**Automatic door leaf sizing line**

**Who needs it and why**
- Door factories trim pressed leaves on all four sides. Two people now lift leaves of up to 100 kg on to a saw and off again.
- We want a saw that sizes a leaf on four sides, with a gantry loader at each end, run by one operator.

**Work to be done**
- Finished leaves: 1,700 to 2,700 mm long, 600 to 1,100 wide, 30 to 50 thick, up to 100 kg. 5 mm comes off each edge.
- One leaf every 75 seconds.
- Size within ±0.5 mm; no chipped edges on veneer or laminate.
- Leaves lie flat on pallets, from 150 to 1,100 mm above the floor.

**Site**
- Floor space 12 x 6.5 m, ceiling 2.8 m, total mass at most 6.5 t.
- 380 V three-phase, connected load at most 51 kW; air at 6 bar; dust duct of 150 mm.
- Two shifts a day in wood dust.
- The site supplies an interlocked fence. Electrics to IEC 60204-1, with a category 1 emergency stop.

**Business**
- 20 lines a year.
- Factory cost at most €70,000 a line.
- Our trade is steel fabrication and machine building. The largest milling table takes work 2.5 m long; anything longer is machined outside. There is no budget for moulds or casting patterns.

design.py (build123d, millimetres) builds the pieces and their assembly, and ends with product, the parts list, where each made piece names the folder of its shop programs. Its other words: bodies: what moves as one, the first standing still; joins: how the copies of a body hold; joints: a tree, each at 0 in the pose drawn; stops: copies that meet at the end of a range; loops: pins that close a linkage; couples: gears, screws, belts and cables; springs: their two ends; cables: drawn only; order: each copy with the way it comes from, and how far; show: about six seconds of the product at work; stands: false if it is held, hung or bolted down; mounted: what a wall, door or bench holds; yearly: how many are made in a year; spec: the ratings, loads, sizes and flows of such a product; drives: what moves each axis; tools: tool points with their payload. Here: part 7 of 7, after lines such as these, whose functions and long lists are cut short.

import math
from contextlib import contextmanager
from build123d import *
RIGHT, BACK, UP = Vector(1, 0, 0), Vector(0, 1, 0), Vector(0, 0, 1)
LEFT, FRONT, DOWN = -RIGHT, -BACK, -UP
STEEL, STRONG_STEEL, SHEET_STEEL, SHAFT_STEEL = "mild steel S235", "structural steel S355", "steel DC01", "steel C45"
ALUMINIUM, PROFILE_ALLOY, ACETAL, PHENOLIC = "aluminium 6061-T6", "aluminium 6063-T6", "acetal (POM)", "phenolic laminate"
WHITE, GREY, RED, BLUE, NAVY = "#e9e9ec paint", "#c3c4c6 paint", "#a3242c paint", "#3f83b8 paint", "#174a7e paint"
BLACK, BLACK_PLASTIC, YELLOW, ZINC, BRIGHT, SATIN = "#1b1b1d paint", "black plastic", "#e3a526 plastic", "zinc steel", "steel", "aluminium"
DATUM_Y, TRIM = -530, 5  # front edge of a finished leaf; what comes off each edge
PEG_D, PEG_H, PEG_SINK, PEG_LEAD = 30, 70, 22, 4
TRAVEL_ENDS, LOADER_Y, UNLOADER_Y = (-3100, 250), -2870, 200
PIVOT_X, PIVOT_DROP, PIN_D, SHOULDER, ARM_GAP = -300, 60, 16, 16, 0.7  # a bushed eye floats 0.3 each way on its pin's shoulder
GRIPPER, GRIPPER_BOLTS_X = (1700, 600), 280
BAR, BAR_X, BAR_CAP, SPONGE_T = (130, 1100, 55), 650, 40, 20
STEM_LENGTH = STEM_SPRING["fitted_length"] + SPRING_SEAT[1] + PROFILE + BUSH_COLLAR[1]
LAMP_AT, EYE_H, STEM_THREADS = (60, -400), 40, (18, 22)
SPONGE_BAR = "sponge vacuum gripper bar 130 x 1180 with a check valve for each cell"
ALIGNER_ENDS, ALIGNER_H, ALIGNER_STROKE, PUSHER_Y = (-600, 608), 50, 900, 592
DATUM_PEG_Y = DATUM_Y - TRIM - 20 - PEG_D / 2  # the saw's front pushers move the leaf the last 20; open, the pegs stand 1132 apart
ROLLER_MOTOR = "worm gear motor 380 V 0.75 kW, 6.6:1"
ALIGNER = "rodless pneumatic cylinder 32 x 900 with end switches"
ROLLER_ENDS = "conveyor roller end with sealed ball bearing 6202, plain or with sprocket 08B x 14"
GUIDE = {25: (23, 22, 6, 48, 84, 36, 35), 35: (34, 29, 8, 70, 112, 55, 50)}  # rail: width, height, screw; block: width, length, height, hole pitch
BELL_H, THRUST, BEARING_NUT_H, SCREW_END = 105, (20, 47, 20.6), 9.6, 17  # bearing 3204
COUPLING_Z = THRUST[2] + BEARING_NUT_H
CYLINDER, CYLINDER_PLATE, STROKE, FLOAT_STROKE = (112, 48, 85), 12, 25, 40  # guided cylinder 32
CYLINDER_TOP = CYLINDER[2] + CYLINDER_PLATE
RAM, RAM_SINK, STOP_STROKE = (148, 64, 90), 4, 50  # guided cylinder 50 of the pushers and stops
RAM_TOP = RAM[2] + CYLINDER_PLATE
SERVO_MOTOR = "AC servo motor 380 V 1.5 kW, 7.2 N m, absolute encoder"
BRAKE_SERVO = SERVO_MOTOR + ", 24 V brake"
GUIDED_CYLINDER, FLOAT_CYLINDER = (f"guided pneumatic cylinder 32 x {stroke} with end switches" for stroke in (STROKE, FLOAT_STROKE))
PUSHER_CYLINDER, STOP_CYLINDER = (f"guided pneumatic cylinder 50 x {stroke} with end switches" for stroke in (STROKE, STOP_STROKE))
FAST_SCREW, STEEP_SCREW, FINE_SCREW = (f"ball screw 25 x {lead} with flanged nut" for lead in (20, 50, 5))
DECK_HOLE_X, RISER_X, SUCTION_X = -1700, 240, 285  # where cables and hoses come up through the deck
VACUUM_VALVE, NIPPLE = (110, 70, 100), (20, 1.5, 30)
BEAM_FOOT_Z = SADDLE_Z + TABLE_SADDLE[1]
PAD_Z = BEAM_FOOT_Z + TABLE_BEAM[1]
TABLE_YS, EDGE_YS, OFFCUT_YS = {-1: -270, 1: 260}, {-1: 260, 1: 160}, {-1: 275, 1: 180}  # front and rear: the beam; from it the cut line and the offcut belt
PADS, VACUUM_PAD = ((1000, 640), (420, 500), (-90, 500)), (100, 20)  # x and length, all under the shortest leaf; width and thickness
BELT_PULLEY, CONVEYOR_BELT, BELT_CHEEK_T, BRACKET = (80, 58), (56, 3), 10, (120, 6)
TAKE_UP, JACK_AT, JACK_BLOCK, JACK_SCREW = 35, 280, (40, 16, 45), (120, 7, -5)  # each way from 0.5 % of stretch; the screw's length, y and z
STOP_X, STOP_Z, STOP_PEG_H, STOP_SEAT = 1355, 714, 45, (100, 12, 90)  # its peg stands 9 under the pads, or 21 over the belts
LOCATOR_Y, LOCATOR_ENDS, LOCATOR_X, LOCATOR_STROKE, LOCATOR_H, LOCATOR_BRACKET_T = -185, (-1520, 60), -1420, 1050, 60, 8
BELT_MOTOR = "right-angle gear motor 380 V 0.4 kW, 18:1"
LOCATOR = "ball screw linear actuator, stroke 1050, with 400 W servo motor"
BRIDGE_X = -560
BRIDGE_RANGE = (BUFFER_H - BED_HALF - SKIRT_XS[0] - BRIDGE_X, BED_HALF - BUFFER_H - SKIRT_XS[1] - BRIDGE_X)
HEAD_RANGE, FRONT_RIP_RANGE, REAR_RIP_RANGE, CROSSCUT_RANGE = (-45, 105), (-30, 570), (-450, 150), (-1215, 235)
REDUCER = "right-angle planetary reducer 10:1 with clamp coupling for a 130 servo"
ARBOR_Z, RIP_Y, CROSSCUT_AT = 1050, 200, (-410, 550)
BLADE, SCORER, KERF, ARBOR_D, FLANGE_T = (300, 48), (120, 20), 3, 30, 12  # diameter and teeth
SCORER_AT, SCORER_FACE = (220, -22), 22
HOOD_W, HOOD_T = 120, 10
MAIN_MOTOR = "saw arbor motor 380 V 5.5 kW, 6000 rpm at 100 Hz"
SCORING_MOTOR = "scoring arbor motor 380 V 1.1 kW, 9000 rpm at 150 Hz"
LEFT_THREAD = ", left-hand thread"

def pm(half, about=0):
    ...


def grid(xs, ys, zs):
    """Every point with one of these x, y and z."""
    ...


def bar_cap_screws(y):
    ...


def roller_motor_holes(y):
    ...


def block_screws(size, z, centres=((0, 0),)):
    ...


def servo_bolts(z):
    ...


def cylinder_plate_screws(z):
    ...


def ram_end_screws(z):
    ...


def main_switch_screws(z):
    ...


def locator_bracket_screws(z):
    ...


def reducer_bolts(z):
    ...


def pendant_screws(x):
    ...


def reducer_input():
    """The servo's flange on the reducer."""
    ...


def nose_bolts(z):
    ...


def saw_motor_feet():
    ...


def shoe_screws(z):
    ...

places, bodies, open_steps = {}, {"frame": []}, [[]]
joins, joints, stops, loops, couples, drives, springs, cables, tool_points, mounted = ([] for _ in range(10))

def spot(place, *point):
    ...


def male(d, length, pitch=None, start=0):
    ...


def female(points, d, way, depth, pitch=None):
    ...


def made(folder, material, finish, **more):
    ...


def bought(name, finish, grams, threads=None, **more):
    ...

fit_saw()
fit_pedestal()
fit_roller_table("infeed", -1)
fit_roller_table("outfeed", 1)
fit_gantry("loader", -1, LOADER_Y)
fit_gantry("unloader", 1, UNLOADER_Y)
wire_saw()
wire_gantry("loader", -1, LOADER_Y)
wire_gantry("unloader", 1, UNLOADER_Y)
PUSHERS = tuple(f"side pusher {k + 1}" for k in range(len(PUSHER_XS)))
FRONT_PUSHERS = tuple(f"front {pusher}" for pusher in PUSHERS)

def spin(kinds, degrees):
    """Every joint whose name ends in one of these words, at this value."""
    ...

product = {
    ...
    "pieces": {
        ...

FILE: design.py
        "Inner rung": made("inner_rung", STEEL, RED),
        "Outer rung": made("outer_rung", STEEL, RED),
        "Pivot lug": made("pivot_lug", STEEL, RED),
        "Slot track": made("slot_track", STRONG_STEEL, RED),
        "Shoulder screw": bought("shoulder screw ISO 7379 16 x 16, M12, with locking patch", "blackened steel", 70, male(12, 18, start=-SHOULDER)),
        "Pivot bush": bought("flanged plain bush 16 x 18 x 15, PTFE-lined", "brass", 7),
        "Track roller": bought("sealed needle track roller RNA2201-2RS, 16 x 32 x 13.8", BRIGHT, 55),
        "Lift plate": made("lift_plate", STEEL, GREY),
        "Lift rib": made("lift_rib", STEEL, GREY),
        "Strap eye": bought("strap eye 50 with M12 stud", ZINC, 260, male(12, 24)),
        "Vacuum tank": bought("vacuum tank 5 l with ejector, check valve, 24 V valve and vacuum switch", GREY, 3500),
        "Gripper rail": made("gripper_rail", PROFILE_ALLOY, SATIN),
        "Gripper end": made("gripper_end", PROFILE_ALLOY, SATIN),
        "Slot washer": made("slot_washer", STEEL, ZINC),
        "Stem bush": made("stem_bush", ACETAL, BLACK_PLASTIC),
        "Stop bush": made("stop_bush", ACETAL, BLACK_PLASTIC),
        "Stem": made("stem", SHAFT_STEEL, ZINC, threads=male(12, STEM_THREADS[0] - 4, start=STEM_THREADS[0] - 4) + male(12, STEM_THREADS[1] - 4, start=sum(STEM_THREADS) + STEM_LENGTH)),
        "Stem spring": made("stem_spring", "spring steel", "blackened steel"),
        "Sponge bar": bought(SPONGE_BAR, SATIN, 5500, female(grid(0, pm(GRIPPER[1] / 2), 0), 12, DOWN, 22) + female(bar_cap_screws(BAR[1] / 2), 5, FRONT, 12) + female(bar_cap_screws(-BAR[1] / 2), 5, BACK, 12)),
        "Bar cap": bought("end cap for a vacuum gripper bar 130", "#3f8fbf plastic", 300),
        "Sponge": bought("self-adhesive sealing foam 130 x 1100 x 20", "black rubber", 300, material="foam"),
        "Side rail": made("side_rail", STEEL, GREY),
        "Leg foot": made("leg_foot", STEEL, GREY),
        "Leg head": made("leg_head", STEEL, GREY),
        "Leg plate": made("leg_plate", SHEET_STEEL, GREY),
        "Leg edge": made("leg_edge", SHEET_STEEL, GREY),
        "Stretcher": made("stretcher", STEEL, GREY),
        "Levelling foot": bought("levelling foot 70 with M16 stud", "blackened steel", 550, male(16, 89, start=108)),
        "Aligner member": made("aligner_member", STEEL, GREY),
        "Sensor member": made("sensor_member", STEEL, GREY),
        "Motor member": made("motor_member", STEEL, GREY),
        "Member end": made("member_end", STEEL, GREY),
        "Chain idler lug": made("chain_idler_lug", STEEL, GREY),
        "Chain idler stud": bought("chain idler roller 60 with ball bearing and M16 stud", BRIGHT, 180, male(16, 26)),
        "Chain idler": bought("chain idler roller 60 with ball bearing and M16 stud", BLACK_PLASTIC, 70),
        "Roller tube": made("roller_tube", STEEL, ZINC),
        "Roller axle": made("roller_axle", STEEL, ZINC),
        "Axle spacer": made("axle_spacer", STEEL, ZINC),
        "Roller cap": bought(ROLLER_ENDS, BLACK_PLASTIC, 90, material="PA6-GF30"),
        "Sprocket cap": bought(ROLLER_ENDS, BLACK_PLASTIC, 150, material="PA6-GF30"),
        "Roller race": bought(ROLLER_ENDS, BRIGHT, 110),
        "Roller chain": bought("roller chain 08B-1, closed", "blackened steel", 3800),
        "Drive sprocket": bought("sprocket 08B x 14, bore 20 with keyway", "blackened steel", 300, female(grid(-20, 0, 18), 8, RIGHT, 10)),
        "Roller motor": bought(ROLLER_MOTOR, BLACK, 11000, female(roller_motor_holes(55), 8, FRONT, 18) + female(roller_motor_holes(-55), 8, BACK, 18)),
        "Roller motor shaft": bought(ROLLER_MOTOR, BRIGHT, 900),
        "Aligner": bought(ALIGNER, SATIN, 4200, female(grid(0, DATUM_PEG_Y, ALIGNER_H), 10, DOWN, 20)),
        "Aligner slider": bought(ALIGNER, BLACK, 600, female(grid(0, PUSHER_Y, 70), 10, DOWN, 18)),
        "Bed rail": bought("linear guide rail size 35 x 4280", BRIGHT, 27000),
        "Width rail": bought("linear guide rail size 25 x 780", BRIGHT, 2500),
        "Cross rail": bought("linear guide rail size 25 x 1780", BRIGHT, 5700),
        "Lift rail": bought("linear guide rail size 25 x 340", BRIGHT, 1100),
        "Bed block": bought("linear guide block size 35 with wipers", BRIGHT, 1450, female(block_screws(35, GUIDE[35][5]), 8, DOWN, 15.5)),
        "Guide block": bought("linear guide block size 25 with wipers", BRIGHT, 510, female(block_screws(25, GUIDE[25][5]), 6, DOWN, 11.5)),
        "Servo": bought(SERVO_MOTOR, BLACK, 5600),
        "Brake servo": bought(BRAKE_SERVO, BLACK, 7000),
        "Servo rotor": bought(SERVO_MOTOR, BRIGHT, 1900),
        "Brake servo rotor": bought(BRAKE_SERVO, BRIGHT, 1900),
        "Bell housing": made("bell_housing", ALUMINIUM, BLACK),
        "Thrust shim": bought("peelable steel shim ring 42 x 46.9 x 0.5, layers of 0.025", BRIGHT, 1),
        "Thrust outer ring": bought("double-row angular-contact ball bearing 3204-2RS", BRIGHT, 100),
        "Thrust inner ring": bought("double-row angular-contact ball bearing 3204-2RS", BRIGHT, 60),
        "Bearing nut": bought("self-locking slotted bearing nut M20 x 1", ZINC, 25, female(grid(0, 0, BEARING_NUT_H), 20, DOWN, BEARING_NUT_H, 1)),
        "Servo coupling": bought("backlash-free jaw coupling 40 x 55 with clamp hubs, bores 17 and 22", SATIN, 160),
        "Short screw": bought(FAST_SCREW, BRIGHT, 3000, male(20, BEARING_NUT_H, 1, COUPLING_Z)),
        "Long screw": bought(STEEP_SCREW, BRIGHT, 6300, male(20, BEARING_NUT_H, 1, COUPLING_Z)),
        "Lift screw": bought(FINE_SCREW, BRIGHT, 1200, male(20, BEARING_NUT_H, 1, COUPLING_Z)),
        "Ball nut": bought(FAST_SCREW, BRIGHT, 400),
        "Steep nut": bought(STEEP_SCREW, BRIGHT, 400),
        "Lift nut": bought(FINE_SCREW, BRIGHT, 400),
        "Stop collar": bought("slit clamp collar 25 with polyurethane buffer face", "blackened steel", 50),
        "Nut bracket": made("nut_bracket", ALUMINIUM, SATIN),
        "Screw support": bought("floating screw support with ball bearing, bore 15", "blackened steel", 380),
        "Support ring": bought("floating screw support with ball bearing, bore 15", BRIGHT, 45),
        "Cylinder": bought(GUIDED_CYLINDER, SATIN, 1100),
        "Float cylinder": bought(FLOAT_CYLINDER, SATIN, 1100),
        "Cylinder rod": bought(GUIDED_CYLINDER, "blackened steel", 650, female(cylinder_plate_screws(CYLINDER_TOP), 6, DOWN, 12)),
        "Float cylinder rod": bought(FLOAT_CYLINDER, "blackened steel", 650, female(cylinder_plate_screws(CYLINDER_TOP), 6, DOWN, 12)),
        "Pusher cylinder": bought(PUSHER_CYLINDER, SATIN, 1900, female(ram_end_screws(0), 8, UP, 16)),
        "Pusher cylinder rod": bought(PUSHER_CYLINDER, "blackened steel", 1600, female(ram_end_screws(RAM_TOP), 8, DOWN, CYLINDER_PLATE)),
        "Stop cylinder": bought(STOP_CYLINDER, SATIN, 1900),
        "Stop cylinder rod": bought(STOP_CYLINDER, "blackened steel", 1600, female(grid(0, 0, RAM_TOP), 10, DOWN, 14)),
        "Bed beam": made("bed_beam", STEEL, WHITE),
        "Upper bed beam": made("upper_bed_beam", STEEL, WHITE),
        "Bed post": made("bed_post", STEEL, WHITE),
        "Entry post": made("entry_post", STEEL, WHITE),
        "Bed end": made("bed_end", STEEL, WHITE),
        "Switch end": made("switch_end", STEEL, WHITE),
        "Main switch": bought("three-pole main switch and circuit breaker 380 V 80 A, panel mounting", "light grey plastic", 900, female(main_switch_screws(0), 4, UP, 12)),
        "Main handle": bought("padlockable rotary handle with square shaft 6", "red plastic", 60),
        "Bed rib": made("bed_rib", STEEL, WHITE),
        "Bay wall": made("bay_wall", STEEL, WHITE),
        "Trough spacer": made("trough_spacer", STEEL, WHITE),
        "Bed trough": made("bed_trough", SHEET_STEEL, WHITE),
        "Bridge cable chain": bought("cable chain 40 x 228 with separators, radius 125", "#17427c plastic", 1700, material="PA6-GF30"),
        "Bed foot": made("bed_foot", STEEL, WHITE),
        "Foot pad": made("foot_pad", STEEL, WHITE),
        "Cross member": made("cross_member", STEEL, WHITE),
        "Cross seat": made("cross_seat", STEEL, WHITE),
        "Rail seat": made("rail_seat", STEEL, WHITE),
        "Seat grout": bought("pourable epoxy chocking resin", "light grey plastic", 1200),
        "Rack seat": made("rack_seat", STEEL, WHITE),
        "Rack": bought("helical rack and pinion set, module 2, 30 teeth", BRIGHT, 16000),
        "Bed panel": made("bed_panel", SHEET_STEEL, WHITE),
        "Post strip": made("post_strip", SHEET_STEEL, WHITE),
        "Entry strip": made("entry_strip", SHEET_STEEL, WHITE),
        "Control floor": made("control_floor", STEEL, WHITE),
        "Floor strip": made("floor_strip", STEEL, WHITE),
        "Outlet filter": bought("outlet grille 200 x 200 with filter mat, IP54", "light grey plastic", 300),
        "Pump floor": made("pump_floor", STEEL, WHITE),
        "Vacuum pump": bought("dry vane vacuum pump 380 V 4 kW on rubber mounts", "#5a6068 paint", 78000),
        "Servo drive": bought("five-axis servo drive 380 V, 5 x 1.5 kW, with fan, braking resistor, brake outputs and safe torque off", "dark grey plastic", 9000),
        "Saw inverter": bought("frequency inverter 380 V 7.5 kW with heat sink, fan, enclosed braking resistor and safe torque off", "dark grey plastic", 4500),
        "Vacuum valve": bought("3/2 solenoid vacuum valve 24 V 8 W, bore 20, with filter, vacuum switch and blow-off port; it vents only when powered", SATIN, 900),
        "Controller": bought("CNC controller 24 V 20 W with I/O", "light grey plastic", 1200),
        "Valve manifold": bought("valve manifold 24 V with filter and pressure switch", SATIN, 3200),
        "Valve deck": made("valve_deck", SHEET_STEEL, GREY),
        "Left deck": made("left_deck", SHEET_STEEL, GREY),
        "Screw deck": made("screw_deck", SHEET_STEEL, GREY),
        "Right deck": made("right_deck", SHEET_STEEL, GREY),
        "Valve cover": made("valve_cover", SHEET_STEEL, WHITE),
        "Regulator": bought("miniature air regulator for panel mounting, M22 neck", BLACK_PLASTIC, 120, male(22, 10, 1.5, 10)),
        "Width motor plate": made("width_motor_plate", STEEL, WHITE),
        "Support shelf": made("support_shelf", STEEL, WHITE),
        "Width arm": made("width_arm", STEEL, GREY),
        "Front table beam": made("front_table_beam", STEEL, GREY),
        "Rear table beam": made("rear_table_beam", STEEL, GREY),
        "Hose nipple": bought("hose nipple M20 x 1.5 with bonded seal and hose clip", "brass", 70, male(NIPPLE[0], 10, NIPPLE[1])),
        "Table beam cap": made("table_beam_cap", STEEL, GREY),
        "Stop seat": made("stop_seat", STEEL, GREY),
        "Sensor lug": made("sensor_lug", STEEL, GREY),
        "Front table saddle": made("front_table_saddle", STEEL, GREY),
        "Rear table saddle": made("rear_table_saddle", STEEL, GREY),
        "Front pusher arm": made("front_pusher_arm", STEEL, GREY),
        "Rear pusher arm": made("rear_pusher_arm", STEEL, GREY),
        "Packer": made("packer", STEEL, GREY),
        "Pusher post": made("pusher_post", STEEL, GREY),
        "Pusher face": made("pusher_face", ACETAL, BLACK_PLASTIC),

        "Face sleeve": bought("steel compression limiter for M8, 8 long", ZINC, 2),
        "Long pad": made("long_pad", PHENOLIC, BLACK_PLASTIC),
        "Short pad": made("short_pad", PHENOLIC, BLACK_PLASTIC),
        "Long seal": bought("sponge sealing cord 6 x 8, 1350 long", "black rubber", 12, material="foam"),
        "Short seal": bought("sponge sealing cord 6 x 8, 1070 long", "black rubber", 10, material="foam"),
        "Rest strip": made("rest_strip", PHENOLIC, "#d9a79a plastic"),
        "Feed bracket": made("feed_bracket", STEEL, GREY),
        "Offcut bracket": made("offcut_bracket", STEEL, GREY),
        "Feed profile": made("feed_profile", PROFILE_ALLOY, SATIN),
        "Offcut profile": made("offcut_profile", PROFILE_ALLOY, SATIN),
        "Wear tape": bought("self-adhesive UHMW glide tape 54 x 1", "white plastic", 180),
        "Offcut guide": made("offcut_guide", PROFILE_ALLOY, SATIN),
        "Jack block": made("jack_block", ALUMINIUM, SATIN),
        "Jack screw": bought("fully threaded socket screw M8 x 120", "blackened steel", 45, male(8, JACK_SCREW[0])),
        "Drive cheek": made("drive_cheek", ALUMINIUM, SATIN),
        "Return cheek": made("return_cheek", ALUMINIUM, SATIN),
        "Belt motor": bought(BELT_MOTOR, BLACK, 4200),
        "Belt motor shaft": bought(BELT_MOTOR, BRIGHT, 650),
        "Belt pulley": made("belt_pulley", ALUMINIUM, SATIN),
        "Return stud": bought("belt return roller 80 x 58 with ball bearings and M16 stud", BRIGHT, 270, male(16, BELT_CHEEK_T)),
        "Return roller": bought("belt return roller 80 x 58 with ball bearings and M16 stud", SATIN, 700),
        "Feed belt": bought("endless polyurethane conveyor belt 56 x 7740, fabric back, 12 N/mm at 1 %", "#124a2c plastic", 1550, material="TPU"),
        "Offcut belt": bought("endless polyurethane conveyor belt 56 x 7395, fabric back, 12 N/mm at 1 %", "#124a2c plastic", 1470, material="TPU"),
        "Locator": bought(LOCATOR, BLACK, 9500),
        "Locator slider": bought(LOCATOR, BLACK, 650, female(locator_bracket_screws(LOCATOR_H), 6, DOWN, 14)),
        "Locator bracket": made("locator_bracket", STEEL, BLACK),
        "Junction box": bought("junction box with terminal strip and glands", "light grey plastic", 700),
        "Scorer valves": bought("valve island 24 V with three 5/2 valves and a regulator", SATIN, 900),
        "Front column plate": made("front_column_plate", STEEL, WHITE),
        "Rear column plate": made("rear_column_plate", STEEL, WHITE),
        "Front column shell": made("front_column_shell", STEEL, WHITE),
        "Rear column shell": made("rear_column_shell", STEEL, WHITE),
        "Column foot": made("column_foot", STEEL, WHITE),
        "Mesh lug": made("mesh_lug", STEEL, WHITE),
        "Tow arm": made("tow_arm", STEEL, WHITE),
        "Tow plate": made("tow_plate", STEEL, WHITE),
        "Column gusset": made("column_gusset", STEEL, WHITE),
        "Front drive cover": made("front_drive_cover", SHEET_STEEL, WHITE),
        "Rear drive cover": made("rear_drive_cover", SHEET_STEEL, WHITE),
        "Beam cover": made("beam_cover", SHEET_STEEL, WHITE),
        "Pendant": bought("jog pendant with enabling button, 24 V", YELLOW, 550, female(pendant_screws(0), 5, LEFT, 10)),
        "Pendant keys": bought("jog pendant with enabling button, 24 V", BLACK_PLASTIC, 40),
        "Reducer": bought(REDUCER, BLACK, 7000, female(reducer_bolts(0), 8, DOWN, 16) + female([spot(reducer_input(), p) for p in servo_bolts(0)], 8, LEFT, 16)),
        "Reducer input": bought(REDUCER, BRIGHT, 700),
        "Reducer output": bought(REDUCER, BRIGHT, 1300),
        "Pinion": bought("helical rack and pinion set, module 2, 30 teeth", BRIGHT, 600, female(grid(-24, 0, 20), 8, RIGHT, 11.5)),
        "Bridge beam": made("bridge_beam", STEEL, WHITE),
        "Beam end": made("beam_end", STEEL, WHITE),
        "Rail riser": made("rail_riser", STEEL, WHITE),
        "Saddle": made("saddle", ALUMINIUM, BLACK),
        "Top plate": made("top_plate", ALUMINIUM, BLACK),
        "Slide": made("slide", ALUMINIUM, BLACK),
        "Rip head plate": made("rip_head_plate", ALUMINIUM, BLACK),
        "Head cover": made("head_cover", SHEET_STEEL, WHITE),
        "Crosscut head plate": made("crosscut_head_plate", ALUMINIUM, BLACK),
        "Saw motor": bought(MAIN_MOTOR, BLACK, 24000, female(nose_bolts(0), 8, DOWN, 16) + female(saw_motor_feet(), 10, RIGHT, 18)),
        "Left-hand saw motor": bought(MAIN_MOTOR + LEFT_THREAD, BLACK, 24000, female(nose_bolts(0), 8, DOWN, 16) + female(saw_motor_feet(), 10, RIGHT, 18)),
        "Saw arbor": bought(MAIN_MOTOR, BRIGHT, 7000, male(24, 22, 2, HOOD_W / 2 + 34)),
        "Left-hand saw arbor": bought(MAIN_MOTOR + LEFT_THREAD, BRIGHT, 7000, male(24, 22, 2, HOOD_W / 2 + 34)),
        "Scoring arbor": bought(SCORING_MOTOR, BRIGHT, 2600, male(24, 22, 2, SCORER_FACE + 34)),
        "Left-hand scoring arbor": bought(SCORING_MOTOR + LEFT_THREAD, BRIGHT, 2600, male(24, 22, 2, SCORER_FACE + 34)),
        "Scoring motor": bought(SCORING_MOTOR, "#55585c paint", 5000, female([Vector(p.X, -40, SCORER_FACE - p.Y) for p in shoe_screws(0)], 6, BACK, 12)),
        "Left-hand scoring motor": bought(SCORING_MOTOR + LEFT_THREAD, "#55585c paint", 5000, female([Vector(p.X, -40, SCORER_FACE - p.Y) for p in shoe_screws(0)], 6, BACK, 12)),
        "Scorer shoe": made("scorer_shoe", ACETAL, "light grey plastic"),
        "Front scorer shoe": made("front_scorer_shoe", ACETAL, "light grey plastic"),
        "Scorer shim": bought("peelable arbor shim 30 x 45 x 1 with keyway", BRIGHT, 7),
        "Scorer dowel": bought("hardened dowel pin 5 m6 x 16", BRIGHT, 2),
        "Saw blade": bought("carbide-tipped saw blade 300 x 3.0 x 30 with keyway, 48 teeth", BRIGHT, 1500),
        "Scoring blade": bought("carbide-tipped scoring blade 120 x 3.2 x 30 with keyway, 20 teeth", BRIGHT, 220),
        "Saw flange": made("saw_flange", SHAFT_STEEL, "blackened steel"),
        "Scoring flange": made("scoring_flange", SHAFT_STEEL, "blackened steel"),
        "Arbor nut": bought("self-locking arbor nut M24 x 2", "blackened steel", 90, female(grid(0, 0, 16), 24, DOWN, 16, 2)),
        "Left-hand arbor nut": bought("self-locking arbor nut M24 x 2" + LEFT_THREAD, "blackened steel", 90, female(grid(0, 0, 16), 24, DOWN, 16, 2)),
        "Hood band": made("hood_band", SHEET_STEEL, RED),
        "Hood back": made("hood_back", ALUMINIUM, RED),
        "Hood lid": made("hood_lid", ALUMINIUM, RED),
        "Brush skirt": bought("nylon strip brush 520 in a holder", BLACK_PLASTIC, 160),
        "Hose spigot": made("hose_spigot", STEEL, RED),
        "Left hoop arm": made("left_hoop_arm", STEEL, WHITE),
        "Right hoop arm": made("right_hoop_arm", STEEL, WHITE),
        "Hoop post": made("hoop_post", STEEL, WHITE),
        "Left hoop": made("left_hoop", STEEL, WHITE),
        "Right hoop": made("right_hoop", STEEL, WHITE),
        "Receiver clamp": bought("slit pipe clamp 70 with foot", BLACK_PLASTIC, 140, material="PA6"),
        "Air receiver": bought("air receiver 70 x 980 for the scorers", "#9a9ca0 paint", 2300),
        "Post base": made("post_base", STEEL, WHITE),
        "Manifold post": made("manifold_post", STEEL, WHITE),
        "Manifold floor": made("manifold_floor", SHEET_STEEL, WHITE),
        "Manifold lid": made("manifold_lid", SHEET_STEEL, WHITE),
        "Right manifold wall": made("right_manifold_wall", SHEET_STEEL, WHITE),
        "Left manifold wall": made("left_manifold_wall", SHEET_STEEL, WHITE),
        "Inlet spigot": made("inlet_spigot", STEEL, WHITE),
        "Hose clip": bought("bridge hose clip 100 to 120 for spiral hose", "blackened steel", 45),
        "Outlet": made("outlet", STEEL, WHITE),
        "Outlet cuff": bought("rubber sealing cuff for a 150 dust duct", "black rubber", 200, material="rubber NR"),
        "Hatch": made("hatch", SHEET_STEEL, WHITE),
        "Hatch seal": bought("self-adhesive foam pad 415 x 160 x 30", "light grey rubber", 60, material="foam"),
        "Suction switch": bought("vacuum pressure switch 24 V with M6 nipple", "#d8d8da plastic", 160, male(6, 8)),
        "Oil pump": bought("timed oil pump 24 V 15 W with 1.5 l tank", NAVY, 1700),
        "Oil pump head": bought("timed oil pump 24 V 15 W with 1.5 l tank", BLACK_PLASTIC, 900),
        "Conduit gland": bought("conduit gland 36 with M32 x 1.5 thread", BLACK_PLASTIC, 150, male(32, 10, 1.5)),
        "Pedestal base": made("pedestal_base", STEEL, WHITE),
        "Pedestal post": made("pedestal_post", STEEL, WHITE),
        "Console shell": made("console_shell", SHEET_STEEL, WHITE),
        "Console end": made("console_end", STEEL, WHITE),
        "Socket end": made("socket_end", STEEL, WHITE),
        "Data socket": bought("USB panel socket 22 mm with dust cap", BLACK_PLASTIC, 30, male(22, 25, 1.5)),
        "Console panel": made("console_panel", SHEET_STEEL, WHITE),
        "Touch screen": bought("7 inch touch panel 24 V 8 W", BLACK_PLASTIC, 700),
        "Scanner shelf": made("scanner_shelf", STEEL, WHITE),
        "Scanner": bought("barcode scanner 24 V 3 W in its cradle", BLACK_PLASTIC, 400),
        "Handset": bought("handwheel pulse generator 24 V in its holder, 22 mm mounting", "#8d9094 plastic", 450, male(22, 25, 1.5)),
        "Bolt M8x30": {"bought": "ISO4017 M8x30"},
        "Bolt M12x20": {"bought": "ISO4017 M12x20"},
        "Bolt M12x25": {"bought": "ISO4017 M12x25"},
        "Bolt M16x50": {"bought": "ISO4017 M16x50"},
        "Button screw M4x10": {"bought": "ISO7380 M4x10"},
        "Button screw M4x16": {"bought": "ISO7380 M4x16"},
        "Button screw M4x20": {"bought": "ISO7380 M4x20"},
        "Button screw M5x10": {"bought": "ISO7380 M5x10"},
        "Button screw M5x16": {"bought": "ISO7380 M5x16"},
        "Button screw M6x10": {"bought": "ISO7380 M6x10"},
        "Button screw M8x40": {"bought": "ISO7380 M8x40"},
        "Countersunk screw M8x25": {"bought": "ISO10642 M8x25"},
        "Lock nut M12": {"bought": "ISO7040 M12"},
        "Nut M8": {"bought": "ISO4032 M8"},
        "Nut M16": {"bought": "ISO4032 M16"},
        "Screw M3x6": {"bought": "ISO4762 M3x6"},
        "Screw M5x12": {"bought": "ISO4762 M5x12"},
        "Screw M5x16": {"bought": "ISO4762 M5x16"},
        "Screw M5x40": {"bought": "ISO4762 M5x40"},
        "Screw M6x12": {"bought": "ISO4762 M6x12"},
        "Screw M6x16": {"bought": "ISO4762 M6x16"},
        "Screw M6x20": {"bought": "ISO4762 M6x20"},
        "Screw M6x25": {"bought": "ISO4762 M6x25"},
        "Screw M6x30": {"bought": "ISO4762 M6x30"},
        "Screw M6x50": {"bought": "ISO4762 M6x50"},
        "Screw M6x55": {"bought": "ISO4762 M6x55"},
        "Screw M6x65": {"bought": "ISO4762 M6x65"},
        "Screw M6x80": {"bought": "ISO4762 M6x80"},
        "Screw M8x12": {"bought": "ISO4762 M8x12"},
        "Screw M8x16": {"bought": "ISO4762 M8x16"},
        "Screw M8x20": {"bought": "ISO4762 M8x20"},
        "Screw M8x25": {"bought": "ISO4762 M8x25"},
        "Screw M8x30": {"bought": "ISO4762 M8x30"},
        "Screw M8x35": {"bought": "ISO4762 M8x35"},
        "Screw M8x40": {"bought": "ISO4762 M8x40"},
        "Screw M8x45": {"bought": "ISO4762 M8x45"},
        "Screw M8x70": {"bought": "ISO4762 M8x70"},
        "Screw M8x80": {"bought": "ISO4762 M8x80"},
        "Screw M8x130": {"bought": "ISO4762 M8x130"},
        "Screw M8x140": {"bought": "ISO4762 M8x140"},
        "Screw M10x25": {"bought": "ISO4762 M10x25"},
        "Screw M10x30": {"bought": "ISO4762 M10x30"},
        "Screw M10x35": {"bought": "ISO4762 M10x35"},
        "Screw M10x40": {"bought": "ISO4762 M10x40"},
        "Screw M10x60": {"bought": "ISO4762 M10x60"},
        "Screw M10x70": {"bought": "ISO4762 M10x70"},
        "Screw M12x35": {"bought": "ISO4762 M12x35"},
        "Set screw M5x6": {"bought": "ISO4026 M5x6"},
        "Set screw M6x16": {"bought": "ISO4026 M6x16"},
        "Set screw M8x10": {"bought": "ISO4026 M8x10"},
        "Set screw M8x12": {"bought": "ISO4026 M8x12"},
        "Washer M6": {"bought": "ISO7089 M6"},
        "Washer M8": {"bought": "ISO7089 M8"},
        "Washer M10": {"bought": "ISO7089 M10"},
        "Washer M12": {"bought": "ISO7089 M12"},
    },
    "bodies": bodies,
    "joins": joins,
    "joints": joints,
    "stops": stops,
    "loops": loops,
    "couples": couples,
    "springs": springs,
    "drives": drives,
    "tools": tool_points,
    # Rails: 380 V three-phase comes from the site's floor duct to the main switch, an 80 A breaker; what lies in the duct is not drawn
    #   Ahead of the contactor, the control breakers: 24 V supply and fans (6 A each, 1.5 mm2), and the two gantries (16 A each, 2.5 mm2).
    #   Behind it, on 25 mm2, the drive breakers: two servo drives (32 A, 6 mm2) and three saw inverters (20 A, 2.5 mm2);
    #   and the motor breakers: six inverters (10 A, 1.5 mm2) and two pump starters (16 A, 2.5 mm2).
    #   24 V, 10 A: a power supply in the bed, and one on the line side of each gantry's starter; a stop leaves them on.
    #   Earth: a core in every motor lead, and a stud on the bed, the bridge, each roller table, cabinet, runway and carriage.
    #   Air: 6 bar to the valve manifold, both ejectors, and the receiver and scorer valves on the bridge, which lift each scorer with 6 bar
    #   and press it down with 1.5; 3 bar to the rear pushers; 0.1 bar blown through the pads floats the leaf while it is located.
    # Servo drive 1: table width, length locator, both bridge servos and their 24 V brakes, crosscut slide. Servo drive 2: both rip slides,
    #   three lifts and their brakes. Each servo (4 A, 12 A peak) has a power and an encoder lead; the locator's share one sheath.
    # Saw inverters 1 to 3: the saw motors, 11 A each. Inverter 1: both rip scorers; 2: the crosscut scorer; 3: both feed belts;
    #   4: both offcut belts; 5 and 6: the roller tables. Two starters: the vacuum pumps, 8 A each.
    # Controller: a bus to all drives; the starters' coils, valve manifold, scorer and vacuum valves, creep sensor, oil pump, pendant, screen,
    #   start button, handwheel and scanner, and hands their
    #   signals on. The oil pump's capillaries are not drawn
    # Each gantry: two inverters with a braking resistor each, for travel and hoist and their brakes, with the encoders in the motor
    #   cables; 24 V for the fan. Its sensor board serves the lamp, the stack sensor and the gripper's valve and vacuum switch; its other
    #   inputs are for the site's light curtains. The tank's check valve keeps a leaf without power.
    # Stop circuit: the stop buttons on the pedestal and both button boxes open two channels of three linked safety relays. These have the
    #   drives braked at once; their delayed contacts then open each drive's safe torque off and the contactors' coils, and free the fence's
    #   lock. Bridge, lift, travel and hoist brakes close by spring. The relays also trip at a hoist's upper limit switch, and if bridge or
    #   carriage passes over an end flag at more than 250 mm/s.
    #   Belts, chains, scissors and the blades' undersides are open: the line runs only inside the site's fence, wired into this circuit.
    # Interlocks: no head comes down until pushers and stops are back on their end switches; a gripper moves over its roller table
    #   only while the bridge's hoops are clear of that table. Soft limits keep the rip blades 500 apart, and the crosscut blade no more
    #   than 2 under the pads' top, and that only with the belts down.
    "cables": cables,
    "order": open_steps[0],
    "mounted": mounted,  # posts and pedestal are anchored; the bed and roller tables only stand on their levelling feet
    "stands": False,
    "show": [
        # Each gantry picks a leaf, and one runs into the saw.
        {"move": {"loader drum": 700, "unloader travel": -UNLOADER_Y, "unloader drum": 200, "table width": -150, "rear rip slide": -150, "bridge": BRIDGE_RANGE[0] + 5,
                  "end stop": STOP_STROKE, **spin(("feed drive", "feed belt"), 1080), **spin(("rip lift", "crosscut lift"), 100)}, "seconds": 1.1},
        # The leaf is set down and located.
        {"move": {"loader drum": 0, "unloader drum": 0, "length locator": 300, "locator finger": STOP_STROKE, **spin("belt lift", -STROKE), **spin(FRONT_PUSHERS, STROKE)}, "seconds": 0.6},
        {"move": spin(PUSHERS, STROKE), "seconds": 0.2},
        # The vacuum holds it, pushers and stops draw back, and the rip saws come down.
        {"move": {"end stop": 0, "locator finger": 0, **spin(PUSHERS, 0)}, "seconds": 0.2},
        {"move": {**spin("rip lift", HEAD_RANGE[0]), **spin("rip scorer float", 15)}, "seconds": 0.4},
        # Both long edges are cut while the gantries cross.
        {"move": {"bridge": STOP_X - PEG_D / 2 - TRIM + KERF / 2 - CROSSCUT_AT[0] - BRIDGE_X, "loader travel": -LOADER_Y, "unloader travel": -3000,
                  **spin(("blade", "scorer", "offcut belt"), 2160)}, "seconds": 1.7},
        {"move": {"crosscut lift": -32, "crosscut scorer float": 28, **spin("rip lift", 100), **spin("rip scorer float", 0)}, "seconds": 0.4},
        # The end is cut while both gantries set their leaves down.
        {"move": {"crosscut slide": -1200, "loader drum": 200, "unloader drum": 700, **spin(("blade", "scorer"), 3600)}, "seconds": 1.2},
        {"move": {"crosscut lift": 100, "crosscut scorer float": 0, "loader drum": 0, "unloader drum": 0, "infeed aligner 1": 300, "infeed aligner 2": 300, **spin("belt lift", 0)}, "seconds": 0.8},
    ],
    "spec": {
        "grams": 5_800_000, "volts": 380, "watts": 51_000,
        # From each pad through its beam to the hose nipple; the 0.6 bar is suction
        "flows": [{"of": "air", "bar": 0.6, "in": [x, y, PAD_Z + VACUUM_PAD[1] - 2], "out": [SUCTION_X, y, BEAM_FOOT_Z - NIPPLE[2] + 2], "bore": 8}
                  for y in TABLE_YS.values() for x, _ in PADS],
    },
}
